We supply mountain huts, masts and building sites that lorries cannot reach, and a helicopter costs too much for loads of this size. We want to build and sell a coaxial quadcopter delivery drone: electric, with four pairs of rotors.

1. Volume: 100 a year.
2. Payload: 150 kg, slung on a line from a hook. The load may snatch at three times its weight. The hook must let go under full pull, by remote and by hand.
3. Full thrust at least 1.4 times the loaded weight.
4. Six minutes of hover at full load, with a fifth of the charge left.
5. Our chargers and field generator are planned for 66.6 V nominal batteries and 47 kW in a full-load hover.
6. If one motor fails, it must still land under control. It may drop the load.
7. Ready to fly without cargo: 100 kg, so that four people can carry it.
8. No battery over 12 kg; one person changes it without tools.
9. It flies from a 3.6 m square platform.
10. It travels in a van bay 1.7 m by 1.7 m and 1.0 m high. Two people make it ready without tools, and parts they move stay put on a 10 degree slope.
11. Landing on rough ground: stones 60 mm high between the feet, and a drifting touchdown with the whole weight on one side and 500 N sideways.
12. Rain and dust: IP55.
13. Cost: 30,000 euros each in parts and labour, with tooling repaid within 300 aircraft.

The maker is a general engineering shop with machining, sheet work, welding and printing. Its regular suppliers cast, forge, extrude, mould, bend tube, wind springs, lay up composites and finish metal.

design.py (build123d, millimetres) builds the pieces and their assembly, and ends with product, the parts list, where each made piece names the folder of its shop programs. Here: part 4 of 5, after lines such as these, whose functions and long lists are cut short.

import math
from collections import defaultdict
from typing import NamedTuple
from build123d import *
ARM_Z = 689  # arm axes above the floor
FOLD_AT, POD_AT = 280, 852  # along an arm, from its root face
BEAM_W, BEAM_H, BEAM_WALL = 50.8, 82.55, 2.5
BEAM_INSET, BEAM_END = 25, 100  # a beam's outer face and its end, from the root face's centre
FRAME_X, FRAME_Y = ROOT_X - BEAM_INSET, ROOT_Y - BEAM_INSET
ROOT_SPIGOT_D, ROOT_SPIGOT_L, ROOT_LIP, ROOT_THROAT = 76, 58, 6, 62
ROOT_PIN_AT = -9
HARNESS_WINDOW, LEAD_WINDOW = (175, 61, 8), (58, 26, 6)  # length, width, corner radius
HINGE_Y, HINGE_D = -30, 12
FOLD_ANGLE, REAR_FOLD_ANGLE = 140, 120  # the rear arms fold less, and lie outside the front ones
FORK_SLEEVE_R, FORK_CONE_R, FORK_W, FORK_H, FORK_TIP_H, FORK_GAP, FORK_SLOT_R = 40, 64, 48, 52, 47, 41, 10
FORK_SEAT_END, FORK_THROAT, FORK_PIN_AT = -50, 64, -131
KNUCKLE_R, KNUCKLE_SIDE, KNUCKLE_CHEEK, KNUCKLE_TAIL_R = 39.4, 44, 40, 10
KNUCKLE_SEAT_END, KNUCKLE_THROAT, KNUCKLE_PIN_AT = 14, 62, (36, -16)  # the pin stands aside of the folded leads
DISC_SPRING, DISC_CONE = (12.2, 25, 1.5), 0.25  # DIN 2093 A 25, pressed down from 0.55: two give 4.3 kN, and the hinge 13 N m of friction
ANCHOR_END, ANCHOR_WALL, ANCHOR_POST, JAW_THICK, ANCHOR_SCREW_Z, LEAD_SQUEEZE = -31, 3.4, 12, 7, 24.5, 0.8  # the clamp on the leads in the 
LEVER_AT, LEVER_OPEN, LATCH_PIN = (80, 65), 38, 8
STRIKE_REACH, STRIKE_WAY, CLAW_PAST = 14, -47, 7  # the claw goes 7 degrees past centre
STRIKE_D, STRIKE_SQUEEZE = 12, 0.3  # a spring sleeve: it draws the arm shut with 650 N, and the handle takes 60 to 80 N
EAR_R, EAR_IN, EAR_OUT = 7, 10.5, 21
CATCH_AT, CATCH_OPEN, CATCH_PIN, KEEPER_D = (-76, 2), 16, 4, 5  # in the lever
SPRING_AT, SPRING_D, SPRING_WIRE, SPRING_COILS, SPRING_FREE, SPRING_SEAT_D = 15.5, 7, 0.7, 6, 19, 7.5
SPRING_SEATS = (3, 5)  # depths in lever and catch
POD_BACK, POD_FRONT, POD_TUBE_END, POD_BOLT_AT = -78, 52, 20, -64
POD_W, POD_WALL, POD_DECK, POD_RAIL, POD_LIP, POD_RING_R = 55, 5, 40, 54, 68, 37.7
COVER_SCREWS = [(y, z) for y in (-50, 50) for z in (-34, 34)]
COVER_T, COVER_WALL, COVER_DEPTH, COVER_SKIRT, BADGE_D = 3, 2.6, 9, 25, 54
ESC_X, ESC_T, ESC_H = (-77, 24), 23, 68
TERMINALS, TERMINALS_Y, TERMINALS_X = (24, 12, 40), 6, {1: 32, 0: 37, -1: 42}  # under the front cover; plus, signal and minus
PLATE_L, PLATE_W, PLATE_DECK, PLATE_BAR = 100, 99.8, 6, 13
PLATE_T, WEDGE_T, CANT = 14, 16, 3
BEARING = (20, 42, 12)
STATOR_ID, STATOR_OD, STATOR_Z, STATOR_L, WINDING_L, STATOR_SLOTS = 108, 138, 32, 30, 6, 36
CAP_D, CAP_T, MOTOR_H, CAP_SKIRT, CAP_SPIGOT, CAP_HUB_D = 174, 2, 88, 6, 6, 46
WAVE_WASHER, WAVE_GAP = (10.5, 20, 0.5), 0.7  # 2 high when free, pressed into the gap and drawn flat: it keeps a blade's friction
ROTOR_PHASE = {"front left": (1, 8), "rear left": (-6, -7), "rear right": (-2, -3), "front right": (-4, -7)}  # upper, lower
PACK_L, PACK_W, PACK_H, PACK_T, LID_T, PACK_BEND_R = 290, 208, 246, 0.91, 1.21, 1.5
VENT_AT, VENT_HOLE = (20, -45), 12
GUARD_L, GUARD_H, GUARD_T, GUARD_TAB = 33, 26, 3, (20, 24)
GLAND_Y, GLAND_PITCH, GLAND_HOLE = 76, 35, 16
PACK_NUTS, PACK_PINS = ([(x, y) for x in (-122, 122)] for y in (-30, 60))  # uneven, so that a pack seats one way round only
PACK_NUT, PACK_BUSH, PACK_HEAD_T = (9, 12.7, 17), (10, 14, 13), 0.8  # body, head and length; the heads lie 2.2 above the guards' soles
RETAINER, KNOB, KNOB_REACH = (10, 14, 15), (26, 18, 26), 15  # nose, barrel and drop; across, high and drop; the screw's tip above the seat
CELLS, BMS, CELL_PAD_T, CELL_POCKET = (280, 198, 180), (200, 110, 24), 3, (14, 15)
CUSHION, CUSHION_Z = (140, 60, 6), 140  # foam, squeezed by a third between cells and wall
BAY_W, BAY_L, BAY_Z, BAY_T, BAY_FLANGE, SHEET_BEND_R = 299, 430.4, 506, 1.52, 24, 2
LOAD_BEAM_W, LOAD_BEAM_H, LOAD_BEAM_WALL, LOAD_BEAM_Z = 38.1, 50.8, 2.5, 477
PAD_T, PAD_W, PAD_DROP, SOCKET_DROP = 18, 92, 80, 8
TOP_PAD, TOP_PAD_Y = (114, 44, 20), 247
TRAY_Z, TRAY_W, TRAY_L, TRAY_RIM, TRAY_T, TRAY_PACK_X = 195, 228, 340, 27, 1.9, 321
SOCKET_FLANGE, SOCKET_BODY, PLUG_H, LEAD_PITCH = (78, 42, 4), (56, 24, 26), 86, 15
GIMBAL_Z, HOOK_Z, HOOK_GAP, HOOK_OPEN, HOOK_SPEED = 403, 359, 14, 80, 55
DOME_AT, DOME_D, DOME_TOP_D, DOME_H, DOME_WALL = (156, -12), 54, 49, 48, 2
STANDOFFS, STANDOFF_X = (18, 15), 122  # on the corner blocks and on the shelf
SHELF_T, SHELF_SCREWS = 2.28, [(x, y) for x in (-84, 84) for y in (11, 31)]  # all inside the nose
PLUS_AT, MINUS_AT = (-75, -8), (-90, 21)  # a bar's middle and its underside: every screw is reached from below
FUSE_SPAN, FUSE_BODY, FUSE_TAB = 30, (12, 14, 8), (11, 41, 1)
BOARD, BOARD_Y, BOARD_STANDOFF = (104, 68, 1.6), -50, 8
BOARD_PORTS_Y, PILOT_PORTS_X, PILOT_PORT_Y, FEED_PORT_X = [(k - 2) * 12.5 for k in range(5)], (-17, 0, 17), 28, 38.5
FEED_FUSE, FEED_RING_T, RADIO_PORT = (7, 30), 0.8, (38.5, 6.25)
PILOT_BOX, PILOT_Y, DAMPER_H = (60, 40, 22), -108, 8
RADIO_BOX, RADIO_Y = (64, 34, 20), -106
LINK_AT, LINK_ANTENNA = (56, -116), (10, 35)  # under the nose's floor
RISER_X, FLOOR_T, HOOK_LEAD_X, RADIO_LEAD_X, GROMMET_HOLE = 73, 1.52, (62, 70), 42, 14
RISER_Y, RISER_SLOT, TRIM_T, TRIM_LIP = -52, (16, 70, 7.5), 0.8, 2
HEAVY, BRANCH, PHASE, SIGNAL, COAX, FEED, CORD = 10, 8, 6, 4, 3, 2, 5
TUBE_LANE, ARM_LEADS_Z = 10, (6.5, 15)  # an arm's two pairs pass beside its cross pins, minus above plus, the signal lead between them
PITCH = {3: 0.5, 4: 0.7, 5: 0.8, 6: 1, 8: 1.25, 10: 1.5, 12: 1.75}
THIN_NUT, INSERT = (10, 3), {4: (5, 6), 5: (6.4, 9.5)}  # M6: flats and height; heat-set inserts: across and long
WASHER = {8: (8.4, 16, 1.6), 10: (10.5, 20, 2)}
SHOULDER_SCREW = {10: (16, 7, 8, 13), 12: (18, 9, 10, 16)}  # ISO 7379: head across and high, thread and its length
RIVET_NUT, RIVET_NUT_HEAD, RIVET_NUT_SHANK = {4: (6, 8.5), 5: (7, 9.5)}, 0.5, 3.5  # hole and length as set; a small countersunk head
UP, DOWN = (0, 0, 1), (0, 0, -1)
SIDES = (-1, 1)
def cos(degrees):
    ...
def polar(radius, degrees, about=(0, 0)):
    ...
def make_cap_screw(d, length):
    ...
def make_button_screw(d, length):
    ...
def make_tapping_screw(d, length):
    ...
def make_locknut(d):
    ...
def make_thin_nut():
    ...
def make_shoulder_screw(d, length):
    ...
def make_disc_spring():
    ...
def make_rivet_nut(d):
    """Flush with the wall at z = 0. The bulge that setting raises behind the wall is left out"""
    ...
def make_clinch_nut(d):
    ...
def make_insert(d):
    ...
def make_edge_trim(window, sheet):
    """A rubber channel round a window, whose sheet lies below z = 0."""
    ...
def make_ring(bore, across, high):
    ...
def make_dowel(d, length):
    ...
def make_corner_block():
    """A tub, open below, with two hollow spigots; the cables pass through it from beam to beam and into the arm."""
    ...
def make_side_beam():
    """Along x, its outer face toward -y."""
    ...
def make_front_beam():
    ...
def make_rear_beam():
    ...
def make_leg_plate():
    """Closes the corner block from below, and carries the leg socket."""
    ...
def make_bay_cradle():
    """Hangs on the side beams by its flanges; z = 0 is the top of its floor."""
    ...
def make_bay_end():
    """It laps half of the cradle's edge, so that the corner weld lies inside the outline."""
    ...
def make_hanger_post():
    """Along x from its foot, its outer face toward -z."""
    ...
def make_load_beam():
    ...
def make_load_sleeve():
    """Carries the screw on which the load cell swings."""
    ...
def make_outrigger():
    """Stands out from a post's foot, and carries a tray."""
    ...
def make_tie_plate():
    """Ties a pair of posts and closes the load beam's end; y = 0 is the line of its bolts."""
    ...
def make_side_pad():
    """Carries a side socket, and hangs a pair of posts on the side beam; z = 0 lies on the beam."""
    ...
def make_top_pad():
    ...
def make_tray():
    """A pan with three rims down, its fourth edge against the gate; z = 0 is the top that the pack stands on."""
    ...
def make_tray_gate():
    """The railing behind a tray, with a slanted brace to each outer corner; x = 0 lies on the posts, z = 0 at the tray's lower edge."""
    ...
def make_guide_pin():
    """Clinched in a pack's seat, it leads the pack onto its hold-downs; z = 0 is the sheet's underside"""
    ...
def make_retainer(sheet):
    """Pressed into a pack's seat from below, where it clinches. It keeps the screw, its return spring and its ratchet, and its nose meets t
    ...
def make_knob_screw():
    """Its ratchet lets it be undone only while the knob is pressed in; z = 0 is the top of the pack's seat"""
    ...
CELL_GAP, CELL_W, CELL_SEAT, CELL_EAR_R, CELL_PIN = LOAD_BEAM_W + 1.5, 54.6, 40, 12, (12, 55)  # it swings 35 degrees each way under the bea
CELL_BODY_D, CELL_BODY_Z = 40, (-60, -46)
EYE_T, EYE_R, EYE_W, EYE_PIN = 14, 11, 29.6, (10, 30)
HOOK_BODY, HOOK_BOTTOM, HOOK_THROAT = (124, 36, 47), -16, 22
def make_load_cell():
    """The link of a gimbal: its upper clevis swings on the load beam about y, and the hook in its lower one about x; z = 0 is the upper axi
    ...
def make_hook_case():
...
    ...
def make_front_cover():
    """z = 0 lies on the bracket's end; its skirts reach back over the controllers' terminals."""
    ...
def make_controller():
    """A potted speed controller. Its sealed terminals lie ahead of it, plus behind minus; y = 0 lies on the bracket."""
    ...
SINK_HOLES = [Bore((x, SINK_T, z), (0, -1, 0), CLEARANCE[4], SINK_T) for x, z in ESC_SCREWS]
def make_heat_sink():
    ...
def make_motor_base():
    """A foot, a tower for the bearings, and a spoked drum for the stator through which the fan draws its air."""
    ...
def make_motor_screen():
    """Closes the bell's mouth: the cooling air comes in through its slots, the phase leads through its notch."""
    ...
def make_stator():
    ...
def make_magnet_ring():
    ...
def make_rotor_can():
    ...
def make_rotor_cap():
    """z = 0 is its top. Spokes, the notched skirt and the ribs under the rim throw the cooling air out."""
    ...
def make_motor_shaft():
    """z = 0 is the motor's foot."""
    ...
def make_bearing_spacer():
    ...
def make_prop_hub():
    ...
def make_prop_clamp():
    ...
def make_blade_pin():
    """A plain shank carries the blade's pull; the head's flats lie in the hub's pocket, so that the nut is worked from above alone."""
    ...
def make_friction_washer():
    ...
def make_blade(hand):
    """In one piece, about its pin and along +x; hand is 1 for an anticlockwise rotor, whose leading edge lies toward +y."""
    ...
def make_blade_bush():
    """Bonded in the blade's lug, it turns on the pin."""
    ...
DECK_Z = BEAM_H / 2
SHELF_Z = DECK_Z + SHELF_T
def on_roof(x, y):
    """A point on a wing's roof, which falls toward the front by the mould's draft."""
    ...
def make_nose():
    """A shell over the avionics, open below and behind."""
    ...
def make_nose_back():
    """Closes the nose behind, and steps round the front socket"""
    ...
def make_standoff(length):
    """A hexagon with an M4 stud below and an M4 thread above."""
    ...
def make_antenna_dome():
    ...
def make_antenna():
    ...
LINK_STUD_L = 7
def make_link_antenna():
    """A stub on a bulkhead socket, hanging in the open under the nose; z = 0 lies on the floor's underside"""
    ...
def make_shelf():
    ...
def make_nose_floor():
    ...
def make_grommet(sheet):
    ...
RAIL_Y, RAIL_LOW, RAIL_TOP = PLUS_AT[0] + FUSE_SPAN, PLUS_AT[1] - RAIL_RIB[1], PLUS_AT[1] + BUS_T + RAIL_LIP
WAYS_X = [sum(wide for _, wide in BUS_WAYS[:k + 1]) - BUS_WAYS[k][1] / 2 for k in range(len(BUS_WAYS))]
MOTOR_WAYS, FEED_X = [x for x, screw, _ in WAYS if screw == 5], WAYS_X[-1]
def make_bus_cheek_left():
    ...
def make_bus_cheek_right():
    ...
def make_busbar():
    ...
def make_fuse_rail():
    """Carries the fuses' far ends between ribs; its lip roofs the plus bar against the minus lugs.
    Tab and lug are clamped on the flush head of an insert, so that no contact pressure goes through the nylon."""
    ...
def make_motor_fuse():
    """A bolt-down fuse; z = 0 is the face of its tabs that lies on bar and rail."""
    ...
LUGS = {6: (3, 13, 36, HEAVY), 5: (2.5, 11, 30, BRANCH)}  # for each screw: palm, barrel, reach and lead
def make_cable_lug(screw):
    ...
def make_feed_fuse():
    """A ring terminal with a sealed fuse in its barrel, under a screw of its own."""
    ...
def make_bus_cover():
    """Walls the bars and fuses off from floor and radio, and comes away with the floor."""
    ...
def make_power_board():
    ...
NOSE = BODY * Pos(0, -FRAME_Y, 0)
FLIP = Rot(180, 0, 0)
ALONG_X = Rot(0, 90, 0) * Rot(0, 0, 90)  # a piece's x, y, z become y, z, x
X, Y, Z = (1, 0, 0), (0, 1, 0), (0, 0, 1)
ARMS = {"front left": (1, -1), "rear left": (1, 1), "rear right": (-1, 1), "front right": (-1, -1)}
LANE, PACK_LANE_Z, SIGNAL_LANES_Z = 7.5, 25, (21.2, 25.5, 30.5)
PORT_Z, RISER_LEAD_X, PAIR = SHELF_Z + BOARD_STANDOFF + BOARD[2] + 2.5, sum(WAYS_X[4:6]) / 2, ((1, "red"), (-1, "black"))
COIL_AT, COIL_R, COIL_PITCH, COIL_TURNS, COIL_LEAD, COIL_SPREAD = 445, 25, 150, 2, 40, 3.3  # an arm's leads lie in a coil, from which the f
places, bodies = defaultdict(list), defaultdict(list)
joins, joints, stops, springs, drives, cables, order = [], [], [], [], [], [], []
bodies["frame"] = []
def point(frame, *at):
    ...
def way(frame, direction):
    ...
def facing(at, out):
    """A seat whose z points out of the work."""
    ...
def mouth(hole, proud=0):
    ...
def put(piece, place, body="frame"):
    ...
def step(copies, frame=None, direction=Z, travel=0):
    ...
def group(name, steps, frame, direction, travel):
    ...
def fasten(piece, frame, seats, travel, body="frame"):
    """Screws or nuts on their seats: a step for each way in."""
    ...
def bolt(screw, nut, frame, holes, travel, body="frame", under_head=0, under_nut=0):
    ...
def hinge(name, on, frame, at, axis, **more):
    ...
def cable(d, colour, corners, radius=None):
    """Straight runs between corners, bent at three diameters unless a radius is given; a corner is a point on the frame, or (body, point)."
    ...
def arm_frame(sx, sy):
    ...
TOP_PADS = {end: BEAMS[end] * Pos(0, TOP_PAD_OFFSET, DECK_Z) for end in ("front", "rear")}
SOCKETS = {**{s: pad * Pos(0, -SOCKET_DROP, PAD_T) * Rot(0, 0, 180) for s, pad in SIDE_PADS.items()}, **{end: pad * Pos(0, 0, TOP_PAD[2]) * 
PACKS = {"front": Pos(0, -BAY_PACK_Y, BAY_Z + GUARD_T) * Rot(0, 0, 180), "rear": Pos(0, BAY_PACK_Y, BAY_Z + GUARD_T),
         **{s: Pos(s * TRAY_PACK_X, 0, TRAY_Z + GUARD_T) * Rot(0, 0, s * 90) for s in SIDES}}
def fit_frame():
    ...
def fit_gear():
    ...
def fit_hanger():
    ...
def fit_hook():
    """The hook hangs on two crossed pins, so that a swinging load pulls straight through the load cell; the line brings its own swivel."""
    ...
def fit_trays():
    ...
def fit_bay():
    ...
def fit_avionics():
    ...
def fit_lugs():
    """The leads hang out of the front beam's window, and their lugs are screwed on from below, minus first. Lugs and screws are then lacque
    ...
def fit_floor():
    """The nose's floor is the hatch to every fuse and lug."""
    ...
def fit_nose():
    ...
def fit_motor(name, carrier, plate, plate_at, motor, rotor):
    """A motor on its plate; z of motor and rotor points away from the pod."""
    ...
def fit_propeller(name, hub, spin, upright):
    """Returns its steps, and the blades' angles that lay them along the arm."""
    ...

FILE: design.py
def fit_pod(name, arm, hand, tube, folds_to):
    """Returns the steps of the pod, those of its propellers, and the angles of rotors and blades for folding."""
    body, pod = f"{name} arm", arm * Pos(POD_AT, 0, 0)
    bracket = put("Pod bracket", pod, body)
    joins.append([bracket, tube, "glue"])
    steps = [step(put("Rear cover", pod * Pos(POD_BACK - COVER_T, 0, 0) * ALONG_X, body), pod, X, 110), step(bracket, pod, X, 105)]
    steps += bolt("Cap screw M6x90", "Locknut M6", pod, POD_HOLES[:1], 95, body)  # a shear pin behind the bond: its nut is only run up snug
    steps += fasten("Button screw M4x12", pod, [facing((POD_BACK - COVER_T, y, z), (-1, 0, 0)) for y, z in COVER_SCREWS], 16, body)
    for side in (pod * Pos(0, POD_W, 0), pod * FLIP * Pos(0, POD_W, 0)):
        steps += [step(put("Speed controller", side, body), side, Y, 20), step(put("Heat sink", side * Pos(0, ESC_T, 0), body), side, Y, 10)]
        steps += fasten("Cap screw M4x35", side * Pos(0, ESC_T, 0), [mouth(h) for h in SINK_HOLES], 55, body)
    propellers, folded = [], {}
    for level, plate, deck, seat, spin in (("upper", "Upper plate", pod * Pos(0, 0, POD_DECK) * Rot(0, 0, 90 + hand * 90), motor_seat(PLATE_T, 0), hand),
                                           ("lower", "Lower plate", pod * FLIP * Pos(0, 0, POD_DECK) * Rot(0, 0, 90 + hand * 90), motor_seat(WEDGE_T, CANT), -hand)):
        rotor, motor, upright = f"{name} {level} rotor", deck * seat, level == "upper"
        phase = ROTOR_PHASE[name][0 if upright else 1]
        turned_to = motor * Rot(0, 0, -hand * 90 + (phase if upright else -phase))
        parked = hand * (folds_to - 135) + (0 if upright else 180)  # the blades lie fore and aft; the lower ones point away from the fold, clear of the side packs' leads
        hinge(rotor, body, motor, (0, 0, MOTOR_H), (0, 0, spin if upright else -spin))
        steps += group(f"{rotor} motor", fit_motor(rotor, body, plate, deck, motor, turned_to), deck, Z, 30)
        steps += fasten("Cap screw M5x12", deck, [mouth(h, POD_W - PLATE_W / 2) for h in PLATE_TAPS], 30, body)
        more, angles = fit_propeller(rotor, turned_to * Pos(0, 0, MOTOR_H), spin, upright)
        propellers, folded = propellers + more, folded | angles | {rotor: spin * (parked - phase)}
        for x in (-12, 0, 12):
            rail, coil = POD_LIP + 5, math.sqrt(62 ** 2 - x ** 2)
            cable(PHASE, "black", [(body, point(deck, x, rail, ESC_H / 2 - POD_DECK)), (body, point(deck, x, rail, 17)),
                                   (body, point(motor, x, coil, STATOR_Z - WINDING_L - 9)), (body, point(motor, x, coil, STATOR_Z - WINDING_L))])
    cover = pod * Pos(POD_FRONT, 0, 0) * ALONG_X
    steps += [step(put("Front cover", cover, body), cover, Z, 35), *fasten("Button screw M4x12", cover, [Pos(y, z, COVER_WALL) for y, z in COVER_SCREWS], 20, body)]
    return steps, propellers, folded


def fit_arm(name, sx, sy):
    """Returns its steps, and the joint values that free its fold. Fork, knuckle and latch are turned over on two of the arms."""
    arm, hand, body = arm_frame(sx, sy), sx * sy, f"{name} arm"
    fold = arm * Pos(FOLD_AT, 0, 0) * (Pos() if hand > 0 else FLIP)
    socket, tube, fork = put("Root socket", arm), put("Root tube", arm * Pos(ROOT_TUBE_FROM, 0, 0)), put("Fork", fold)
    pins = [put("Pin 6x75", arm * Pos(ROOT_PIN_AT, 0, -37.5)), put("Pin 6x80", fold * Pos(FORK_PIN_AT, 0, -40))]
    anchor, inserts = put("Cable anchor", fold), [put("Insert M4", fold * facing(at, Y)) for at in ANCHOR_SCREWS]
    joins.extend([[tube, socket, "glue"], [tube, fork, "glue"], [pins[0], socket, "glue"], [pins[1], fork, "glue"], [anchor, fork, "glue"], *([insert, anchor, "press"] for insert in inserts)])
    own = [step(tube), step(socket, arm, (-1, 0, 0), 85), step(pins[0], arm, Z, 80)]
    steps = [*group(f"{name} root", own, arm, X, ROOT_SPIGOT_L + 5), *fasten("Cap screw M8x25", arm, [mouth(h) for h in ROOT_FLANGE_HOLES], 30)]
    steps += [step(fork, arm, X, 100), step(pins[1], arm, Z, 85), *group(f"{name} anchor", [step(anchor), step(inserts, fold, Y, 10)], arm, X, 145)]
    folds_to, rest = FOLD_ANGLE, fork
    if sy > 0:
        folds_to, rest = REAR_FOLD_ANGLE, put("Fold rest", fold)
        joins.append([rest, fork, "glue"])
        steps.append(step(rest, fold, (0, -1, 0), 25))

    knuckle, outer, liner = put("Knuckle", fold, body), put("Outer tube", fold * Pos(KNUCKLE_SEAT_END, 0, 0), body), put("Throat liner", fold, body)
    pin, ears = put("Pin 6x75", fold * Pos(*KNUCKLE_PIN_AT, -37.5), body), fold * Pos(*EAR_AT) * Rot(0, 0, STRIKE_WAY + 90)
    own = [step(knuckle), step(put("Strike sleeve", fold * Pos(*STRIKE_AT, -EAR_IN), body), fold, Y, 20), step(put("Strike pin", ears, body), fold, Z, 60)]
    own += fasten("Locknut M6", ears, [Pos(0, 0, -EAR_OUT) * FLIP], 14, body)
    for seat in (fold * Pos(0, HINGE_Y, KNUCKLE_R), fold * Pos(0, HINGE_Y, -KNUCKLE_R) * FLIP):
        own.append(step(bush := put("Hinge bush", seat, body), seat, Z, 20))
        joins.append([bush, knuckle, "press"])
    joins.extend([[outer, knuckle, "glue"], [pin, knuckle, "glue"], [liner, knuckle, "glue"]])
    pod, propellers, folded = fit_pod(name, arm, hand, outer, folds_to)
    steps += group(f"{name} outer arm", [*own, step(liner, fold, (-1, 0, 0), 45), step(outer, arm, X, 95), step(pin, arm, Z, 85), *pod], arm, X, 125)  # its leads go in first
    axis = arm * Pos(FOLD_AT, hand * HINGE_Y, 0)
    under, stack = axis * Pos(0, 0, -FORK_H) * FLIP, 2 * DISC_SPRING[2] + DISC_CONE
    steps.append(step(put("Hinge pin", axis * Pos(0, 0, FORK_H)), arm, Z, 130))
    for piece, z in (("Disc spring", 0), ("Disc spring", DISC_SPRING[2]), ("Washer M10", stack), ("Locknut M10", stack + WASHER[10][2])):
        steps += fasten(piece, under, [Pos(0, 0, z)], 25)  # the nut draws the fork's cheeks onto the bushes' flanges: a folded arm stays put on a 13 degree slope
    steps += [step(put("Anchor jaw", fold), fold, Y, 45), *fasten("Button screw M4x12", fold, [facing(Vector(at) + (0, JAW_THICK, 0), Y) for at in ANCHOR_SCREWS], 45)]

    handle, rocker = f"{name} lever", f"{name} catch"
    latch = fold * Pos(*LEVER_AT)
    button, spring_seat = latch * Pos(*CATCH_AT), latch * facing((CATCH_AT[0] + SPRING_AT, CATCH_FLOOR - SPRING_SEATS[0], 0), Y)
    lever, catch, spring = put("Latch lever", latch, handle), put("Catch", button, rocker), put("Catch spring", spring_seat, handle)
    catch_pin = put("Pin 4x60", button * Pos(0, 0, -30), handle)
    pivot, keeper, stop = (put(piece, fold * Pos(*at, -47.5)) for piece, at in (("Pin 8x95", LEVER_AT), ("Pin 5x95", KEEPER_AT), ("Pin 5x95", LEVER_STOP_AT)))
    joins.extend([[catch_pin, lever, "press"], *([dowel, fork, "press"] for dowel in (pivot, keeper, stop))])
    own = [step(lever), step(spring, latch, Y, 20), step(catch, latch, Y, 35), step(catch_pin, latch, Z, 65)]
    built, fitted = group(f"{name} latch", own, latch, (-1, 1, 0), 60)
    steps += [built, {**fitted, "turn": {"at": point(latch, 0, 0, 0), "axis": way(latch, DOWN), "angle": LEVER_OPEN}}, step([pivot, keeper, stop], arm, Z, 105)]
    free = {rocker: CATCH_OPEN, handle: LEVER_OPEN, **folded}
    hinge(body, "frame", fold, (0, HINGE_Y, 0), DOWN, range=[0, folds_to], after=free, holds_by=[bush, fork])
    hinge(handle, "frame", latch, (0, 0, 0), DOWN, range=[0, LEVER_OPEN], after={rocker: CATCH_OPEN}, holds_by=[catch, keeper])
    hinge(rocker, handle, button, (0, 0, 0), DOWN, range=[0, CATCH_OPEN])
    stops.extend({"joint": joint, "at": at, "between": pair} for joint, at, pair in (
        (body, 0, [knuckle, fork]), (body, folds_to, [knuckle, rest]), (handle, 0, [lever, keeper]), (handle, LEVER_OPEN, [lever, stop]),
        (rocker, 0, [catch, lever]), (rocker, CATCH_OPEN, [catch, lever])))
    springs.append({"copy": spring, "from": [handle, point(spring_seat, 0, 0, 0)], "to": [rocker, point(spring_seat, 0, 0, SPRING_L)]})
    return steps, propellers, free


def box_corners(long, wide):
    """A rectangle's four corners, each turned so that the rectangle lies toward its -x and -y."""
    return [Pos(sx * long / 2, sy * wide / 2) * Rot(0, 0, math.degrees(math.atan2(sy, sx)) - 45) for sx in SIDES for sy in SIDES]


def fit_pack(key):
    """The cells lie in foam, and nothing stands out under the guards. The pack drops onto its guide pins, and two knob screws hold it there."""
    pack, socket, in_bay = PACKS[key], SOCKETS[key], key in TOP_PADS
    floor, walls = put("Pack floor", pack), [put("Pack wall", pack * Pos(0, 0, PACK_T) * Rot(0, 0, turn)) for turn in (0, 180)]
    pad, stack, bms = put("Cell pad", pack * Pos(0, 0, PACK_T)), put("Cell stack", pack * Pos(0, 0, CELLS_Z)), put("Battery manager", pack * Pos(0, BMS_Y, BMS_Z))
    top = pack * Pos(0, 0, PACK_H)
    lid, seal = put("Pack lid", top), put("Lid seal", top)
    grommets = [*(put("Lead grommet" if x else "Signal grommet", top * Pos(x, y)) for x, y in GLANDS), put("Pack vent", top * Pos(*VENT_AT))]
    nuts, bushes = ([put(piece, pack * Pos(at)) for at in spots] for piece, spots in (("Pack nut", PACK_NUTS), ("Guide bush", PACK_PINS)))
    linings = [(wall, pack * Rot(0, 0, turn + side) * Pos(0, PACK_T - reach / 2, CUSHION_Z) * Rot(-90, 0, 0)) for wall, turn in zip(walls, (0, 180)) for side, reach in ((0, PACK_W), (90, PACK_L))]
    cushions = [put("Cell cushion", lining) for _, lining in linings]
    upper, lower = ([put("Corner guard", end * corner) for corner in box_corners(PACK_L, PACK_W)] for end in (top, pack * FLIP))
    joins.extend([*([wall, floor, "weld"] for wall in walls), [*walls, "weld"]])  # TIG seams, tight all round
    joins.extend([*([nut, floor, "crimp"] for nut in nuts), *([bush, floor, "glue"] for bush in bushes), *([cushion, wall, "glue"] for cushion, (wall, _) in zip(cushions, linings))])
    joins.extend([[pad, floor, "glue"], [stack, pad, "glue"], [seal, lid, "glue"], *([grommet, lid, "snap"] for grommet in grommets)])
    joins.extend([*([guard, lid, "glue"] for guard in upper), *([guard, floor, "glue"] for guard in lower)])  # the upper four stop the lid on the case's rim
    own = [step(floor), *(step(wall, pack, Z, 250) for wall in walls), step(nuts + bushes, pack, DOWN, 20), step(pad, pack, Z, 250), step(cushions, pack, Z, 140)]
    own += [step(stack, pack, Z, 250), step(bms, pack, Z, 70)]
    own += fasten("Cap screw M4x30", pack, [Pos(x, y + BMS_Y, BMS_Z + BMS[2]) for x, y in BMS_SCREWS], 75)
    own += group(f"lid {key}", [step(lid), step(grommets, pack, Z, 10), {**step(seal), "in_place": "poured"}, step(upper, pack, Z, 30)], pack, Z, 30)
    for turn, wall in zip((0, 180), walls):
        side = pack * Rot(0, 0, turn)
        tabs = [put("Guard tab", side * Pos(s * (PACK_L / 2 + GUARD_T - GUARD_L + GUARD_TAB[0] / 2), -PACK_W / 2, PACK_H + GUARD_T - GUARD_H) * Rot(90, 0, 0)) for s in SIDES]
        joins.extend([tab, wall, "glue"] for tab in tabs)
        own += [*fasten("Tapping screw 2.9x6.5", side, [mouth(h) for h in lid_screw_holes(LID_SCREW_Z, LID_PILOT, through=False)], 10), step(tabs, side, (0, -1, 0), 10)]
    built, fitted = group(f"pack {key}", [*own, step(lower, pack, DOWN, 30)], pack, Z, 280)
    steps = [built, fitted if in_bay else {"put": fitted["put"], "path": [(0, 0, KNOB_REACH + 3), (key * 260, 0, 0)]}]
    plug = [put("Plug", socket), put("Plug lever", socket)]
    joins.append([plug[0], f"Socket-{list(SOCKETS).index(key) + 1}", "snap"])  # the plug's own lever draws it home and locks it

    # Plus lies toward +x of every stack, manager, plug and socket. The side sockets stand upside down, so a side pack's leads leave by the other glands.
    deck = BMS_Z + BMS[2]
    for pole, d, colour, post in ((1, HEAVY, "red", BMS_POSTS_Y[0]), (-1, HEAVY, "black", BMS_POSTS_Y[1]), (0, SIGNAL + 1, "black", None)):
        x, pin = pole * GLAND_PITCH * (1 if in_bay else -1), pole * LEAD_PITCH
        corners = [point(pack, 0, BMS_Y + post, deck + 6), point(pack, x, GLAND_Y, deck + 6)] if pole else [point(pack, x, GLAND_Y, deck)]
        corners[1:1] = [point(pack, x, BMS_Y + BMS_POSTS_Y[0], deck + 6)] if pole < 0 else []  # round the plus post
        if in_bay:
            corners += [point(pack, x, GLAND_Y, PACK_H + 68), point(pack, (x + pin) / 2, GLAND_Y + 14, PACK_H + 124), point(socket, pin, 0, PLUG_H + 50)]
        else:
            corners += [point(pack, x, GLAND_Y, PACK_H + 34), point(socket, pin, 40, PLUG_H + 34), point(socket, pin, 0, PLUG_H + 26)]
        cable(d, colour, [*corners, point(socket, pin, 0, PLUG_H)], 22)
        if pole:
            tab = pole * (CELLS[0] / 2 - 5)
            cable(HEAVY, colour, [point(pack, tab, BMS_Y, BMS_Z), point(pack, tab, BMS_Y, deck + 31), point(pack, pole * 72, BMS_Y, deck + 31), point(pack, pole * 72, BMS_Y, deck)])
    return steps + [step(plug, socket, Z, 25)]


def from_lug(x, pole, screw):
    """A lead's first corners: its lug's mouth and, except on a motor's plus lead, a little behind it."""
    (y, z), (_, barrel, reach, _) = PLUS_AT if pole > 0 else MINUS_AT, LUGS[screw]
    if pole > 0 and screw == 5:
        y, z = RAIL_Y, z - FUSE_TAB[2]
    return [point(NOSE, x, y + reach + on, z - barrel / 2) for on in ((0,) if y == RAIL_Y else (0, 8))]


def from_port(sx, port, *corners):
    """A signal lead's first corners: out of a side port of the power board, down the riser, and on through these."""
    y, (_, _, low) = BOARD_Y + BOARD_PORTS_Y[port], corners[0]
    return [point(NOSE, sx * x, y, z) for x, y, z in ((BOARD[0] / 2, y, PORT_Z), (RISER_LEAD_X, y, PORT_Z), (RISER_LEAD_X, y, low), *corners)]

def wire_arm(name, sx, sy):
    """Each controller has a pair of its own, in one length from its terminals to its fuse and the minus bar; it comes with the outer arm, and draws out with it.
    A shock cord from the pod's cross bolt pulls the leads back into their coil with 30 to 45 N, so that they stay taut over the saddle."""
    arm, body, across, outer = arm_frame(sx, sy), f"{name} arm", sx * sy * TUBE_LANE, sy < 0
    lane, ways = (BEAM_W / 2 - LANE, WAYS_X[4:6]) if outer else (BEAM_W / 2 + LANE, WAYS_X[1:3])
    bend = (BEAM_INSET + lane) / cos(45) - sy * TUBE_LANE
    between = sum(ways) / 2
    signal = from_port(sx, 4, (between, lane, 0)) if outer else from_port(sx, 3, (between, BOARD_Y + BOARD_PORTS_Y[3], SIGNAL_LANES_Z[2]), (between, -20, 0), (between, lane, 0))
    leads = [(SIGNAL, "grey", 0, 0, 1, signal)]
    for x, level, side in zip(ways, ARM_LEADS_Z, SIDES):
        leads += [(BRANCH, colour, pole, -pole * level, side, [*from_lug(sx * x, pole, 5), point(NOSE, sx * x, lane, -pole * level)]) for pole, colour in PAIR]
    on_arm_at = lambda x, y, z: (body, point(arm, x, y, z))
    for d, colour, pole, z, side, route in leads:
        route += [] if outer else [point(NOSE, sx * (FRAME_X - lane), lane, z)]
        turns = [90 - sx * sy * (90 - z * COIL_SPREAD - 60 * k) for k in range(6 * COIL_TURNS + 1)]
        terminal = POD_AT + TERMINALS_X[pole]
        cable(d, colour, [*route, *(point(arm, x, across, z) for x in (-bend, FOLD_AT + ANCHOR_END)), *(on_arm_at(x, across, z) for x in (OUTER_TUBE_FROM, COIL_AT - COIL_LEAD)),
                          *(on_arm_at(COIL_AT + k * COIL_PITCH / 6, *polar(COIL_R, turn)) for k, turn in enumerate(turns)),
                          *(on_arm_at(x, across, z) for x in (COIL_AT + COIL_TURNS * COIL_PITCH + COIL_LEAD, terminal)), on_arm_at(terminal, side * (POD_W + TERMINALS_Y), z)])
    cable(SIGNAL, "grey", [on_arm_at(POD_AT + TERMINALS_X[-1] + 1, s * (POD_W + TERMINALS_Y), 0) for s in SIDES])  # on to the second controller
    cable(CORD, "white", [on_arm_at(x, 0, 0) for x in (POD_AT + POD_BOLT_AT - 3, COIL_AT - COIL_LEAD)])


def wire_packs():
    """The sockets' pigtails lie above and below the arms' leads, and their signal leads in the middle of the beams."""
    middle, far = BEAM_W / 2, 2 * FRAME_Y
    for pole, colour in (*PAIR, (0, "grey")):
        d, terminal = HEAVY if pole else SIGNAL, lambda key, depth: point(SOCKETS[key], pole * LEAD_PITCH, 0, -depth)
        gap, low, high = (WAYS_X[2] + WAYS_X[3]) / 2 - 0.5, *SIGNAL_LANES_Z[:2]
        lane, z = (middle - LANE, -pole * PACK_LANE_Z) if pole else (middle, high)
        for sx in SIDES:
            start = [*from_lug(sx * WAYS_X[3], pole, 6), point(NOSE, sx * WAYS_X[3], lane, z)] if pole else from_port(sx, 2, (gap, BOARD_Y, z), (gap, lane, z))
            cable(d, colour, [*start, *(point(NOSE, sx * (FRAME_X - lane), y, z) for y in (lane, FRAME_Y - 110)), terminal(sx, PAD_T + lane), terminal(sx, 4)])
        lane, z = (middle + LANE, z) if pole else (middle, low)
        start = [*from_lug(-WAYS_X[0], pole, 6), point(NOSE, -WAYS_X[1], lane, z)] if pole else from_port(-1, 1, (gap, BOARD_Y + BOARD_PORTS_Y[1], high), (gap, -45, 15), (gap, lane, z))
        route = ((lane - FRAME_X, lane), (lane - FRAME_X, far - lane), (-100, far - lane))
        cable(d, colour, [*start, *(point(NOSE, x, y, z) for x, y in route), terminal("rear", DECK_Z + TOP_PAD[2] - z), terminal("rear", 4)])
        start = from_lug(WAYS_X[0], pole, 6) if pole else from_port(1, 1, (0, BOARD_Y + BOARD_PORTS_Y[1], high))
        cable(d, colour, [*start, terminal("front", ARM_Z + DECK_Z + TOP_PAD[2] - start[-1][2]), terminal("front", 4)])


def wire_harness():
    """The leads lie in two lanes of the hollow beams. They are led round the corners by hand before the leg plates close these. Sleeves and ties are left out"""
    for name, at in ARMS.items():
        wire_arm(name, *at)
    wire_packs()
    for s in SIDES:
        for (pole, colour), (y, z) in zip(PAIR, (PLUS_AT, MINUS_AT)):
            y, z, over, port = y + FEED_FUSE[1], z - FEED_FUSE[0] / 2, PORT_Z + 14 + pole * 1.25, BOARD_Y - BOARD[1] / 2
            x, pin = s * (RISER_X + 3 - pole * 1.5), s * FEED_PORT_X + pole * 1.25
            route = ((s * FEED_X, y, z), (s * FEED_X, y + 8, z), (s * FEED_X, y + 8, 34), (x, port + 7, 34), (x, port + 7, over), (pin, port - 8, over), (pin, port - 8, PORT_Z), (pin, port + 4, PORT_Z))
            cable(FEED, colour, [point(NOSE, *p) for p in route])
    y, under, hook_z, cell_z = BOARD_Y + BOARD_PORTS_Y[0], LOAD_BEAM_Z + 12, HOOK_Z + 15, LOAD_BEAM_Z + sum(CELL_BODY_Z) / 2
    for s, body, end in ((-1, "fore swing", [(-40, -60, hook_z), (-40, -HOOK_BODY[1] / 2, hook_z)]), (1, "side swing", [(0, -60, cell_z), (0, -CELL_BODY_D / 2, cell_z)])):
        upper, x = (s * across for across in HOOK_LEAD_X)
        route = ((s * BOARD[0] / 2, y, PORT_Z), (upper + s * 4, y, PORT_Z), (upper, PILOT_Y, PORT_Z), (upper, PILOT_Y, 20), (x, PILOT_Y, -25), (x, PILOT_Y, -64))
        cable(SIGNAL, "black", [*(point(NOSE, *p) for p in route), (x, -BAY_L / 2 - 7, ARM_Z - 70), (x, -BAY_L / 2 - 7, under), (x, -110, under), (x, -110, end[0][2]), *((body, at) for at in end)])
    low, pilot_z = -DECK_Z + RADIO_BOX[2] / 2, SHELF_Z + DAMPER_H + PILOT_BOX[2]
    for s in SIDES:
        cable(COAX, "black", [point(NOSE, s * x, y, z) for x, y, z in (on_roof(*DOME_AT), (*DOME_AT, 49), (140, -56, 49), (132, -68, low), (100, -94, low), (RADIO_BOX[0] / 2, RADIO_Y, low))])
        route = ((LINK_AT[0], LINK_STUD_L - FLOOR_T - DECK_Z), (LINK_AT[0], -8), (RADIO_BOX[0] / 2 - 6, -8), (RADIO_BOX[0] / 2 - 6, RADIO_BOX[2] - DECK_Z))
        cable(COAX, "black", [point(NOSE, s * x, LINK_AT[1], z) for x, z in route])
    rise = ((20, RADIO_BOX[2] - DECK_Z), (20, 0), (RADIO_LEAD_X, 24))
    cable(COAX, "grey", [point(NOSE, x, PILOT_Y - 2.4, z) for x, z in (*rise, (RADIO_LEAD_X, pilot_z - 10), (PILOT_BOX[0] / 2, pilot_z - 10))])
    for pole, colour in PAIR:
        over = ((RADIO_LEAD_X, PILOT_Y + 1, pilot_z), (RADIO_PORT[0], BOARD_Y + RADIO_PORT[1], pilot_z), (RADIO_PORT[0], BOARD_Y + RADIO_PORT[1], PORT_Z + 2))
        cable(FEED, colour, [point(NOSE, x + pole * 1.2, y, z) for x, y, z in (*((x, PILOT_Y + 1, z) for x, z in rise), *over)])
    for x in PILOT_PORTS_X:
        route = ((PILOT_Y + 2, pilot_z), (PILOT_Y + 2, pilot_z + 16), (BOARD_Y - PILOT_PORT_Y, pilot_z + 16), (BOARD_Y - PILOT_PORT_Y, PORT_Z + 4))
        cable(SIGNAL, "grey", [point(NOSE, x, y, z) for y, z in route])


# ================================================================ the product
AL_6061, AL_6063, AL_7075, AL_5052 = "aluminium 6061-T6", "aluminium 6063-T6", "aluminium 7075-T6", "aluminium 5052-H32"
ACETAL, NYLON, EPDM, TEMPERED = "acetal (POM)", "PA6-GF30", "rubber EPDM", "alloy steel 42CrMo4"
SILVER, BLACK, CHARCOAL = "#c8c9cb anodised aluminium", "#1e1f20 anodised aluminium", "#2c2e2f paint"
PLASTIC, ORANGE, NOSE_GREY = "#202123 plastic", "#e8672c plastic", "#a4a8b2 plastic"
MOTOR = "frameless outrunner motor 138 x 30, 48 rpm/V, 66.6 V 7000 W"
RATING = "400 A, 600 A for 30 s"
PLUG = f"sealed lever-lock plug, two poles of {RATING}, with signal pins, keyed"
HOOK = "electric cargo hook 5 kN IP67 that releases under full load: load-opened jaw, solenoid sear with hand release, closing gearmotor, 40 to 100 V 60 W, CAN"
HOLD_DOWN = "captive M6 knob screw with return spring and ratchet lock, in a self-clinching retainer"
BLADE = "folding propeller blade 56 x 20 inch, one-piece carbon laminate, 3,000 rpm, sold in balanced pairs"


def made(folder, material, finish):
    return {"folder": folder, "material": material, "finish": finish}


def thread(d, start, end, male=False):
    return {"male": male, "d": d, "pitch": PITCH[d], "from": list(start), "to": list(end)}


def bought(name, finish, material, grams, *threads):
    return {"bought": name, "finish": finish, "material": material, "grams": grams, **({"threads": list(threads)} if threads else {})}


STACK_THREADS = [thread(4, (x, y + BMS_Y, CELLS[2]), (x, y + BMS_Y, CELLS[2] - 9)) for x, y in BMS_SCREWS]


def standoff(length):
    return bought(f"hexagon standoff M4 x {length}, male and female", "stainless steel", "stainless steel 303", 5,
                  thread(4, (0, 0, 0), (0, 0, -6), male=True), thread(4, (0, 0, length), (0, 0, length - 9)))


def rivet_nut(d):
    return bought(f"rivet nut M{d} with a small countersunk head", "zinc steel", "cold-heading steel C10C", round(d / 3, 1), thread(d, (0, 0, -RIVET_NUT_SHANK), (0, 0, -RIVET_NUT[d][1])))


def shoulder_screw(d, length):
    _, _, thread_d, thread_l = SHOULDER_SCREW[d]
    return bought(f"shoulder screw ISO 7379 {d} x {length}", "zinc steel", TEMPERED, round(d * d * (length + 30) * 0.006),
                  thread(thread_d, (0, 0, -length), (0, 0, -length - thread_l), male=True))


def hard_pin(d, length):
    return bought(f"hardened stainless precision pin {d} h6 x {length}", "stainless steel", "stainless steel 420", round(d * d * length * 0.006, 1))


def copies(piece, part):
    return [place * part for place in places[piece]]


if __name__ == "__main__":
    order += fit_frame() + fit_hanger() + fit_hook() + fit_bay()
    arms = {name: fit_arm(name, *at) for name, at in ARMS.items()}
    order += [one for steps, _, _ in arms.values() for one in steps] + fit_avionics() + fit_lugs() + fit_floor()
    order += fit_gear() + fit_trays() + fit_nose() + [one for _, propellers, _ in arms.values() for one in propellers]  # the leg plates shut the corners once all leads lie
    order += [one for key in PACKS for one in fit_pack(key)]
    wire_harness()
    rotors = [drive["joint"] for drive in drives if "rotor" in drive["joint"]]
    freed = {joint: angle for _, _, free in arms.values() for joint, angle in free.items()}
    only = lambda word: {joint: angle for joint, angle in freed.items() if word in joint}
    for fold in (joint for joint in joints if joint["name"].endswith("arm")):
        fold["after"] = fold["after"] | only("rotor")  # every propeller is folded and parked before any arm

    assembly = Compound(children=[
        *copies("Corner block", make_corner_block()),  # Corner block
        *copies("Side beam", make_side_beam()),  # Side beam
        *copies("Front beam", make_front_beam()),  # Front beam
        *copies("Rear beam", make_rear_beam()),  # Rear beam
        *copies("Leg plate", make_leg_plate()),  # Leg plate
        *copies("Leg socket left", make_leg_socket_left()),  # Leg socket left
        *copies("Leg socket right", make_leg_socket_right()),  # Leg socket right
        *copies("Gear loop", make_gear_loop()),  # Gear loop
        *copies("Cross bar", make_cross_bar()),  # Cross bar
        *copies("Hanger post", make_hanger_post()),  # Hanger post
        *copies("Outrigger", make_outrigger()),  # Outrigger
        *copies("Load beam", make_load_beam()),  # Load beam
        *copies("Load sleeve", make_load_sleeve()),  # Load sleeve
        *copies("Tie plate", make_tie_plate()),  # Tie plate
        *copies("Side pad", make_side_pad()),  # Side pad
        *copies("Top pad", make_top_pad()),  # Top pad
        *copies("Motor base", make_motor_base()),  # Motor base
        *copies("Rotor can", make_rotor_can()),  # Rotor can
        *copies("Rotor cap", make_rotor_cap()),  # Rotor cap
        *copies("Bearing spacer", make_bearing_spacer()),  # Bearing spacer
        *copies("Guide bush", make_guide_bush()),  # Guide bush
        *copies("Bay cradle", make_bay_cradle()),  # Bay cradle
        *copies("Bay end", make_bay_end()),  # Bay end
        *copies("Tray", make_tray()),  # Tray
        *copies("Tray gate", make_tray_gate()),  # Tray gate
        *copies("Pack wall", make_pack_wall()),  # Pack wall
        *copies("Pack floor", make_pack_floor()),  # Pack floor
        *copies("Pack lid", make_pack_lid()),  # Pack lid
        *copies("Shelf", make_shelf()),  # Shelf
        *copies("Nose floor", make_nose_floor()),  # Nose floor
        *copies("Nose back", make_nose_back()),  # Nose back
        *copies("Root socket", make_root_socket()),  # Root socket
        *copies("Fork", make_fork()),  # Fork
        *copies("Knuckle", make_knuckle()),  # Knuckle
        *copies("Latch lever", make_latch_lever()),  # Latch lever
        *copies("Prop hub", make_prop_hub()),  # Prop hub
        *copies("Prop clamp", make_prop_clamp()),  # Prop clamp
        *copies("Pod bracket", make_pod_bracket()),  # Pod bracket
        *copies("Upper plate", make_upper_plate()),  # Upper plate
        *copies("Lower plate", make_lower_plate()),  # Lower plate
        *copies("Heat sink", make_heat_sink()),  # Heat sink
        *copies("Shoe core", make_shoe_core()),  # Shoe core
        *copies("Hinge pin", make_hinge_pin()),  # Hinge pin
        *copies("Blade pin", make_blade_pin()),  # Blade pin
        *copies("Strike pin", make_strike_pin()),  # Strike pin
        *copies("Motor shaft", make_motor_shaft()),  # Motor shaft
        *copies("Hinge bush", make_hinge_bush()),  # Hinge bush
        *copies("Blade bush", make_blade_bush()),  # Blade bush
        *copies("Catch", make_catch()),  # Catch
        *copies("Catch spring", make_catch_spring()),  # Catch spring
        *copies("Friction washer", make_friction_washer()),  # Friction washer
        *copies("Bus cheek left", make_bus_cheek_left()),  # Bus cheek left
        *copies("Bus cheek right", make_bus_cheek_right()),  # Bus cheek right
        *copies("Fuse rail", make_fuse_rail()),  # Fuse rail
        *copies("Bus cover", make_bus_cover()),  # Bus cover
        *copies("Busbar", make_busbar()),  # Busbar
        *copies("Front cover", make_front_cover()),  # Front cover
        *copies("Rear cover", make_rear_cover()),  # Rear cover
        *copies("Shoe cap", make_shoe_cap()),  # Shoe cap
        *copies("Fold rest", make_fold_rest()),  # Fold rest
        *copies("Throat liner", make_throat_liner()),  # Throat liner
        *copies("Motor screen", make_motor_screen()),  # Motor screen
        *copies("Tee cap", make_tee_cap()),  # Tee cap
        *copies("Tee base", make_tee_base()),  # Tee base
        *copies("Nose", make_nose()),  # Nose
        *copies("Antenna dome", make_antenna_dome()),  # Antenna dome
        *copies("Shoe", make_shoe()),  # Shoe
        *copies("Corner guard", make_corner_guard()),  # Corner guard
        *copies("Guard tab", make_guard_tab()),  # Guard tab
        *copies("Cable anchor", make_cable_anchor()),  # Cable anchor
        *copies("Anchor jaw", make_anchor_jaw()),  # Anchor jaw
        *copies("Cell pad", make_cell_pad()),  # Cell pad
        *copies("Cell cushion", make_cell_cushion()),  # Cell cushion
        *copies("Power board", make_power_board()),  # Power board
        *copies("Root tube", make_root_tube()),  # Root tube
        *copies("Outer tube", make_outer_tube()),  # Outer tube
        *copies("Blade CCW", make_blade(1)),  # Blade CCW
        *copies("Blade CW", make_blade(-1)),  # Blade CW
        *copies("Stator", make_stator()),  # Stator
        *copies("Magnet ring", make_magnet_ring()),  # Magnet ring
        *copies("Bearing outer ring", make_ring(27.6, *BEARING[1:])),  # Bearing outer ring
        *copies("Bearing inner ring", make_ring(BEARING[0], 27, BEARING[2])),  # Bearing inner ring
        *copies("Speed controller", make_controller()),  # Speed controller
        *copies("Floor grommet", make_grommet(FLOOR_T)),  # Floor grommet
        *copies("Shelf grommet", make_grommet(SHELF_T)),  # Shelf grommet
        *copies("Cell stack", make_cell_stack()),  # Cell stack
        *copies("Lid seal", make_lid_seal()),  # Lid seal
        *copies("Battery manager", make_battery_manager()),  # Battery manager
        *copies("Lead grommet", make_lead_grommet(HEAVY)),  # Lead grommet
        *copies("Signal grommet", make_lead_grommet(SIGNAL + 1)),  # Signal grommet
        *copies("Pack vent", make_pack_vent()),  # Pack vent
        *copies("Pack nut", make_pack_nut()),  # Pack nut
        *copies("Window trim", make_edge_trim(HARNESS_WINDOW, BEAM_WALL)),  # Window trim
        *copies("Slot trim", make_edge_trim(RISER_SLOT, SHELF_T)),  # Slot trim
        *copies("Rivet nut M4", make_rivet_nut(4)),  # Rivet nut M4
        *copies("Rivet nut M5", make_rivet_nut(5)),  # Rivet nut M5
        *copies("Clinch nut M3", make_clinch_nut(3)),  # Clinch nut M3
        *copies("Clinch nut M4", make_clinch_nut(4)),  # Clinch nut M4
        *copies("Insert M4", make_insert(4)),  # Insert M4
        *copies("Insert M5", make_insert(5)),  # Insert M5
        *copies("Socket", make_socket()),  # Socket
        *copies("Plug", make_plug()),  # Plug
        *copies("Plug lever", make_plug_lever()),  # Plug lever
        *copies("Load cell", make_load_cell()),  # Load cell
        *copies("Hook case", make_hook_case()),  # Hook case
        *copies("Hook jaw", make_hook_jaw()),  # Hook jaw
        *copies("Antenna", make_antenna()),  # Antenna
        *copies("Link antenna", make_link_antenna()),  # Link antenna
        *copies("Flight controller", make_module(PILOT_BOX)),  # Flight controller
        *copies("Radio", make_module(RADIO_BOX)),  # Radio
        *copies("Damper", make_ring(3, 12, DAMPER_H)),  # Damper
        *copies("Board spacer", make_ring(3.2, 6, BOARD_STANDOFF)),  # Board spacer
        *copies("Standoff M4x18", make_standoff(STANDOFFS[0])),  # Standoff M4x18
        *copies("Standoff M4x15", make_standoff(STANDOFFS[1])),  # Standoff M4x15
        *copies("Cable lug M5", make_cable_lug(5)),  # Cable lug M5
        *copies("Cable lug M6", make_cable_lug(6)),  # Cable lug M6
        *copies("Motor fuse", make_motor_fuse()),  # Motor fuse
        *copies("Feed fuse", make_feed_fuse()),  # Feed fuse
        *copies("Strike sleeve", make_ring(LATCH_PIN, STRIKE_D, 2 * EAR_IN)),  # Strike sleeve
        *copies("Disc spring", make_disc_spring()),  # Disc spring
        *copies("Wave washer M10", make_ring(*WAVE_WASHER)),  # Wave washer M10
        *copies("Washer M8", make_ring(*WASHER[8])),  # Washer M8
        *copies("Washer M10", make_ring(*WASHER[10])),  # Washer M10
        *copies("Cap screw M3x16", make_cap_screw(3, 16)),  # Cap screw M3x16
        *copies("Cap screw M4x12", make_cap_screw(4, 12)),  # Cap screw M4x12
        *copies("Cap screw M4x30", make_cap_screw(4, 30)),  # Cap screw M4x30
        *copies("Cap screw M4x35", make_cap_screw(4, 35)),  # Cap screw M4x35
        *copies("Cap screw M5x12", make_cap_screw(5, 12)),  # Cap screw M5x12
        *copies("Cap screw M6x16", make_cap_screw(6, 16)),  # Cap screw M6x16
        *copies("Cap screw M6x45", make_cap_screw(6, 45)),  # Cap screw M6x45
        *copies("Cap screw M6x90", make_cap_screw(6, 90)),  # Cap screw M6x90
        *copies("Cap screw M8x25", make_cap_screw(8, 25)),  # Cap screw M8x25
        *copies("Cap screw M8x40", make_cap_screw(8, 40)),  # Cap screw M8x40
        *copies("Shoulder screw 10x30", make_shoulder_screw(*EYE_PIN)),  # Shoulder screw 10x30
        *copies("Shoulder screw 12x55", make_shoulder_screw(*CELL_PIN)),  # Shoulder screw 12x55
        *copies("Button screw M4x8", make_button_screw(4, 8)),  # Button screw M4x8
        *copies("Button screw M4x10", make_button_screw(4, 10)),  # Button screw M4x10
        *copies("Button screw M4x12", make_button_screw(4, 12)),  # Button screw M4x12
        *copies("Button screw M4x14", make_button_screw(4, 14)),  # Button screw M4x14
        *copies("Button screw M4x35", make_button_screw(4, 35)),  # Button screw M4x35
        *copies("Button screw M4x45", make_button_screw(4, 45)),  # Button screw M4x45
        *copies("Button screw M5x10", make_button_screw(5, 10)),  # Button screw M5x10
        *copies("Button screw M5x12", make_button_screw(5, 12)),  # Button screw M5x12
        *copies("Button screw M5x25", make_button_screw(5, 25)),  # Button screw M5x25
        *copies("Button screw M6x10", make_button_screw(6, 10)),  # Button screw M6x10
        *copies("Button screw M6x12", make_button_screw(6, 12)),  # Button screw M6x12
        *copies("Button screw M6x50", make_button_screw(6, 50)),  # Button screw M6x50
        *copies("Tapping screw 2.9x6.5", make_tapping_screw(2.9, 6.5)),  # Tapping screw 2.9x6.5
        *copies("Locknut M4", make_locknut(4)),  # Locknut M4
        *copies("Locknut M6", make_locknut(6)),  # Locknut M6
        *copies("Locknut M8", make_locknut(8)),  # Locknut M8
        *copies("Locknut M10", make_locknut(10)),  # Locknut M10
        *copies("Thin nut M6", make_thin_nut()),  # Thin nut M6
        *copies("Bay retainer", make_retainer(BAY_T)),  # Bay retainer
        *copies("Tray retainer", make_retainer(TRAY_T)),  # Tray retainer
        *copies("Knob screw", make_knob_screw()),  # Knob screw
        *copies("Guide pin", make_guide_pin()),  # Guide pin
        *copies("Pin 4x60", make_dowel(4, 60)),  # Pin 4x60
        *copies("Pin 5x95", make_dowel(5, 95)),  # Pin 5x95
        *copies("Pin 6x75", make_dowel(6, 75)),  # Pin 6x75
        *copies("Pin 6x80", make_dowel(6, 80)),  # Pin 6x80
        *copies("Pin 8x95", make_dowel(8, 95)),  # Pin 8x95
    ])

    product = {
        "name": "Coaxial X8 cargo drone",
        "yearly": 100,
        "balances": True,
        "pieces": {
            "Corner block": made("corner_block", AL_6061, SILVER),
            "Side beam": made("side_beam", AL_6061, SILVER),
            "Front beam": made("front_beam", AL_6061, SILVER),
            "Rear beam": made("rear_beam", AL_6061, SILVER),
            "Leg plate": made("leg_plate", AL_6061, SILVER),
            "Leg socket left": made("leg_socket_left", AL_6061, SILVER),
            "Leg socket right": made("leg_socket_right", AL_6061, SILVER),
            "Gear loop": made("gear_loop", AL_6061, BLACK),
            "Cross bar": made("cross_bar", AL_6061, BLACK),
            "Hanger post": made("hanger_post", AL_6061, BLACK),
            "Outrigger": made("outrigger", AL_6061, BLACK),
            "Load beam": made("load_beam", AL_6061, BLACK),
            "Load sleeve": made("load_sleeve", AL_6061, BLACK),
            "Tie plate": made("tie_plate", AL_6061, BLACK),
            "Side pad": made("side_pad", AL_6061, BLACK),
            "Top pad": made("top_pad", AL_6061, BLACK),
            "Motor base": made("motor_base", AL_6061, BLACK),
            "Rotor can": made("rotor_can", AL_6061, BLACK),
            "Rotor cap": made("rotor_cap", AL_6061, BLACK),
            "Bearing spacer": made("bearing_spacer", AL_6061, "aluminium"),
            "Guide bush": made("guide_bush", AL_6061, SILVER),
            "Bay cradle": made("bay_cradle", AL_5052, CHARCOAL),
            "Bay end": made("bay_end", AL_5052, CHARCOAL),
            "Tray": made("tray", AL_5052, CHARCOAL),
            "Tray gate": made("tray_gate", AL_5052, CHARCOAL),
            "Pack wall": made("pack_wall", AL_5052, SILVER),
            "Pack floor": made("pack_floor", AL_5052, SILVER),
            "Pack lid": made("pack_lid", AL_5052, SILVER),
            "Shelf": made("shelf", AL_5052, SILVER),
            "Nose floor": made("nose_floor", AL_5052, SILVER),
            "Nose back": made("nose_back", AL_5052, "#a4a8b2 paint"),
            "Root socket": made("root_socket", AL_7075, BLACK),
            "Fork": made("fork", AL_7075, BLACK),
            "Knuckle": made("knuckle", AL_7075, BLACK),
            "Latch lever": made("latch_lever", AL_7075, BLACK),
            "Prop hub": made("prop_hub", AL_7075, BLACK),
            "Prop clamp": made("prop_clamp", AL_7075, BLACK),
            "Pod bracket": made("pod_bracket", AL_6063, BLACK),
            "Upper plate": made("upper_plate", AL_6063, BLACK),
            "Lower plate": made("lower_plate", AL_6063, BLACK),
            "Heat sink": made("heat_sink", AL_6063, BLACK),
            "Shoe core": made("shoe_core", AL_6063, BLACK),
            "Hinge pin": made("hinge_pin", TEMPERED, "zinc steel"),
            "Blade pin": made("blade_pin", TEMPERED, "zinc steel"),
            "Strike pin": made("strike_pin", TEMPERED, "zinc steel"),
            "Motor shaft": made("motor_shaft", "stainless steel 303", "stainless steel"),
            "Hinge bush": made("hinge_bush", "phosphor bronze", "bronze"),
            "Blade bush": made("blade_bush", "phosphor bronze", "bronze"),
            "Catch": made("catch", ACETAL, ORANGE),
            "Catch spring": made("catch_spring", "stainless steel 304", "stainless steel"),
            "Friction washer": made("friction_washer", ACETAL, PLASTIC),
            "Bus cheek left": made("bus_cheek_left", "PA6 V0", PLASTIC),
            "Bus cheek right": made("bus_cheek_right", "PA6 V0", PLASTIC),
            "Fuse rail": made("fuse_rail", "PA6 V0", PLASTIC),
            "Bus cover": made("bus_cover", "PC V0", PLASTIC),
            "Busbar": made("busbar", "copper", "copper"),
            "Front cover": made("front_cover", "ASA", PLASTIC),
            "Rear cover": made("rear_cover", "ASA", PLASTIC),
            "Shoe cap": made("shoe_cap", "ASA", PLASTIC),
            "Fold rest": made("fold_rest", "ASA", PLASTIC),
            "Throat liner": made("throat_liner", "ASA", PLASTIC),
            "Motor screen": made("motor_screen", NYLON, PLASTIC),
            "Tee cap": made("tee_cap", NYLON, PLASTIC),
            "Tee base": made("tee_base", NYLON, PLASTIC),
            "Nose": made("nose", "ASA", NOSE_GREY),
            "Antenna dome": made("antenna_dome", "ASA", NOSE_GREY),
            "Shoe": made("shoe", EPDM, "black rubber"),
            "Corner guard": made("corner_guard", EPDM, "black rubber"),
            "Guard tab": made("guard_tab", EPDM, "black rubber"),
            "Cable anchor": made("cable_anchor", "ASA", PLASTIC),
            "Anchor jaw": made("anchor_jaw", "ASA", PLASTIC),
            "Cell pad": made("cell_pad", "foam", "dark grey rubber"),
            "Cell cushion": made("cell_cushion", "foam", "dark grey rubber"),
            "Power board": made("power_board", "FR4", "green"),
            "Root tube": bought("carbon fibre tube 70 x 66 x 282, drilled", "#1b1b1d plastic", "carbon fibre", 187),
            "Outer tube": bought("carbon fibre tube 70 x 66 x 578, drilled", "#1b1b1d plastic", "carbon fibre", 382),
            "Blade CCW": bought(BLADE + ", anticlockwise", PLASTIC, "carbon fibre", 240),
            "Blade CW": bought(BLADE + ", clockwise", PLASTIC, "carbon fibre", 240),
            "Stator": bought(MOTOR, "copper", "electrical steel M270-35A", 1230),
            "Magnet ring": bought(MOTOR, "steel", "steel", 410),
            "Bearing outer ring": {"bought": "BEARING 6004", "grams": 48},
            "Bearing inner ring": {"bought": "BEARING 6004", "grams": 21},
            "Speed controller": bought("potted FOC speed controller 18S 160 A, 220 A peak, isolated PWM and CAN", BLACK, AL_6061, 320),

            "Floor grommet": bought("grommet for a 14 hole in 1.5 sheet", "black rubber", "rubber EPDM", 1),
            "Shelf grommet": bought("grommet for a 14 hole in 2.3 sheet", "black rubber", "rubber EPDM", 1),
            "Cell stack": bought("lithium polymer cell stack 18S 66.6 V 28 Ah 12C, 20C burst, in frames, with thermistors", "#5b7fa6 plastic", "PC-ABS V0", 9000, *STACK_THREADS),
            "Lid seal": bought("non-setting butyl sealant, gunned in place", "grey rubber", "rubber", 20),
            "Battery manager": bought(f"battery management board 18S {RATING}, with protection, fuse, switch and isolated CAN", PLASTIC, "ABS", 300),
            "Lead grommet": bought("sealing strain-relief grommet for a 10 lead in a 16 hole", "light grey rubber", "rubber EPDM", 4),
            "Signal grommet": bought("sealing strain-relief grommet for a 5 lead in a 16 hole", "light grey rubber", "rubber EPDM", 5),
            "Pack vent": bought("snap-in membrane vent IP67 for a 12 hole, bursting at 0.2 bar", "dark grey plastic", "PA6", 1),
            "Pack nut": bought("closed-end rivet nut M6 with a seal under its flat head", "zinc steel", "cold-heading steel C10C", 6, thread(6, (0, 0, RIVET_NUT_SHANK), (0, 0, PACK_NUT[2] - 1.5))),
            "Window trim": bought("rubber edge trim for 2.5 sheet, 458 long", "black rubber", "rubber EPDM", 3),
            "Slot trim": bought("rubber edge trim for 2.5 sheet, 160 long", "black rubber", "rubber EPDM", 1),
            "Rivet nut M4": rivet_nut(4),
            "Rivet nut M5": rivet_nut(5),
            "Clinch nut M3": {"bought": "CLINCH M3"},
            "Clinch nut M4": {"bought": "CLINCH M4"},
            "Insert M4": {"bought": "INSERT M4x6"},
            "Insert M5": bought("headed heat-set insert M5 x 9.5, knurled 6.9 for a 6.4 hole, head 7.9 x 1.1", "brass", "brass C360", 1.5, thread(5, (0, 0, 0), (0, 0, -INSERT[5][1]))),
            "Socket": bought(f"sealed panel socket, two poles of {RATING}, with signal pins and pigtails, anti-spark, keyed", ORANGE, "PA6-GF30 V0", 90),
            "Plug": bought(PLUG, ORANGE, "PA6-GF30 V0", 150),
            "Plug lever": bought(PLUG, PLASTIC, "PA6-GF30", 20),
            "Load cell": bought("tension load cell 5 kN IP67 with two crossed clevises, CAN", SILVER, AL_7075, 260),
            "Hook case": bought(HOOK, BLACK, AL_7075, 800),
            "Hook jaw": bought(HOOK, "stainless steel", "stainless steel 420", 52),
            "Antenna": bought("helical RTK satellite antenna, self-adhesive", PLASTIC, "ABS", 25),
            "Link antenna": bought("2.4 GHz stub antenna IP67 on a bulkhead socket", PLASTIC, "ABS", 6, thread(6, (0, 0, 0), (0, 0, LINK_STUD_L), male=True)),
            "Flight controller": bought("flight controller 5 V 3 W IP67 with two supply inputs, triple IMU, barometer and compass", "#e2641e paint", AL_6061, 90),
            "Radio": bought("2.4 GHz diversity radio link and dual-antenna RTK receiver 12 V 4 W IP67 with doubled supply pins", BLACK, AL_6061, 80),
            "Damper": bought("self-adhesive gel damper 12 x 8", "blue rubber", "silicone", 1),
            "Board spacer": bought("nylon spacer 3.2 x 6 x 8", "white plastic", "PA6", 0.2),
            "Standoff M4x18": standoff(STANDOFFS[0]),
            "Standoff M4x15": standoff(STANDOFFS[1]),
            "Cable lug M5": bought("crimp cable lug 16 mm2 M5", "tin", "copper", 9),
            "Cable lug M6": bought("crimp cable lug 25 mm2 M6", "tin", "copper", 14),
            "Motor fuse": bought("bolt-down fuse 150 A 100 V DC in a sand-filled ceramic body, breaking 15 kA, M5 holes 30 apart", "white ceramic", "ceramic", 10),
            "Feed fuse": bought("sealed in-line fuse 5 A 125 V DC with ring terminal M4", PLASTIC, "PA6", 4),
            "Strike sleeve": bought("polyurethane spring sleeve 8 x 12 x 21, 95 Shore A", "black rubber", "rubber", 1.5),
            "Disc spring": bought("disc spring DIN 2093 25 x 12.2 x 1.5", "zinc steel", "spring steel", 4.4),
            "Wave washer M10": {"bought": "DIN137 M10"},
            "Washer M8": {"bought": "ISO7089 M8", "finish": "stainless steel"},
            "Washer M10": {"bought": "ISO7089 M10"},
            "Cap screw M3x16": {"bought": "ISO4762 M3x16"},
            "Cap screw M4x12": {"bought": "ISO4762 M4x12"},
            "Cap screw M4x30": {"bought": "ISO4762 M4x30"},
            "Cap screw M4x35": {"bought": "ISO4762 M4x35"},
            "Cap screw M5x12": {"bought": "ISO4762 M5x12"},
            "Cap screw M6x16": {"bought": "ISO4762 M6x16"},
            "Cap screw M6x45": {"bought": "ISO4762 M6x45"},
            "Cap screw M6x90": {"bought": "ISO4762 M6x90"},
            "Cap screw M8x25": {"bought": "ISO4762 M8x25"},
            "Cap screw M8x40": {"bought": "ISO4762 M8x40"},
            "Shoulder screw 10x30": shoulder_screw(*EYE_PIN),
            "Shoulder screw 12x55": shoulder_screw(*CELL_PIN),
            "Button screw M4x8": {"bought": "ISO7380 M4x8"},
            "Button screw M4x10": {"bought": "ISO7380 M4x10", "finish": "stainless steel"},
            "Button screw M4x12": {"bought": "ISO7380 M4x12"},
            "Button screw M4x14": {"bought": "ISO7380 M4x14"},
            "Button screw M4x35": {"bought": "ISO7380 M4x35"},
            "Button screw M4x45": {"bought": "ISO7380 M4x45"},
            "Button screw M5x10": {"bought": "ISO7380 M5x10"},
            "Button screw M5x12": {"bought": "ISO7380 M5x12"},
            "Button screw M5x25": {"bought": "ISO7380 M5x25", "finish": "stainless steel"},
            "Button screw M6x10": {"bought": "ISO7380 M6x10"},
            "Button screw M6x12": {"bought": "ISO7380 M6x12"},
            "Button screw M6x50": {"bought": "ISO7380 M6x50", "finish": "stainless steel"},
            "Tapping screw 2.9x6.5": {"bought": "TAPPING 2.9x6.5"},
            "Locknut M4": {"bought": "ISO10511 M4"},
            "Locknut M6": {"bought": "ISO7040 M6"},
            "Locknut M8": {"bought": "ISO7040 M8", "finish": "stainless steel"},
            "Locknut M10": {"bought": "ISO7040 M10"},
            "Thin nut M6": {"bought": "ISO4035 M6", "finish": "stainless steel"},
            "Bay retainer": bought(HOLD_DOWN, "stainless steel", "stainless steel 303", 12),
            "Tray retainer": bought(HOLD_DOWN, "stainless steel", "stainless steel 303", 12),
            "Knob screw": bought(HOLD_DOWN, PLASTIC, "stainless steel 303", 16, thread(6, (0, 0, 3), (0, 0, KNOB_REACH), male=True)),
            "Guide pin": bought("self-clinching pilot pin 6 x 12", "stainless steel", "stainless steel 303", 2.7),
            "Pin 4x60": hard_pin(4, 60),
            "Pin 5x95": hard_pin(5, 95),
            "Pin 6x75": hard_pin(6, 75),
            "Pin 6x80": hard_pin(6, 80),
            "Pin 8x95": hard_pin(8, 95),
        },
        "bodies": dict(bodies),
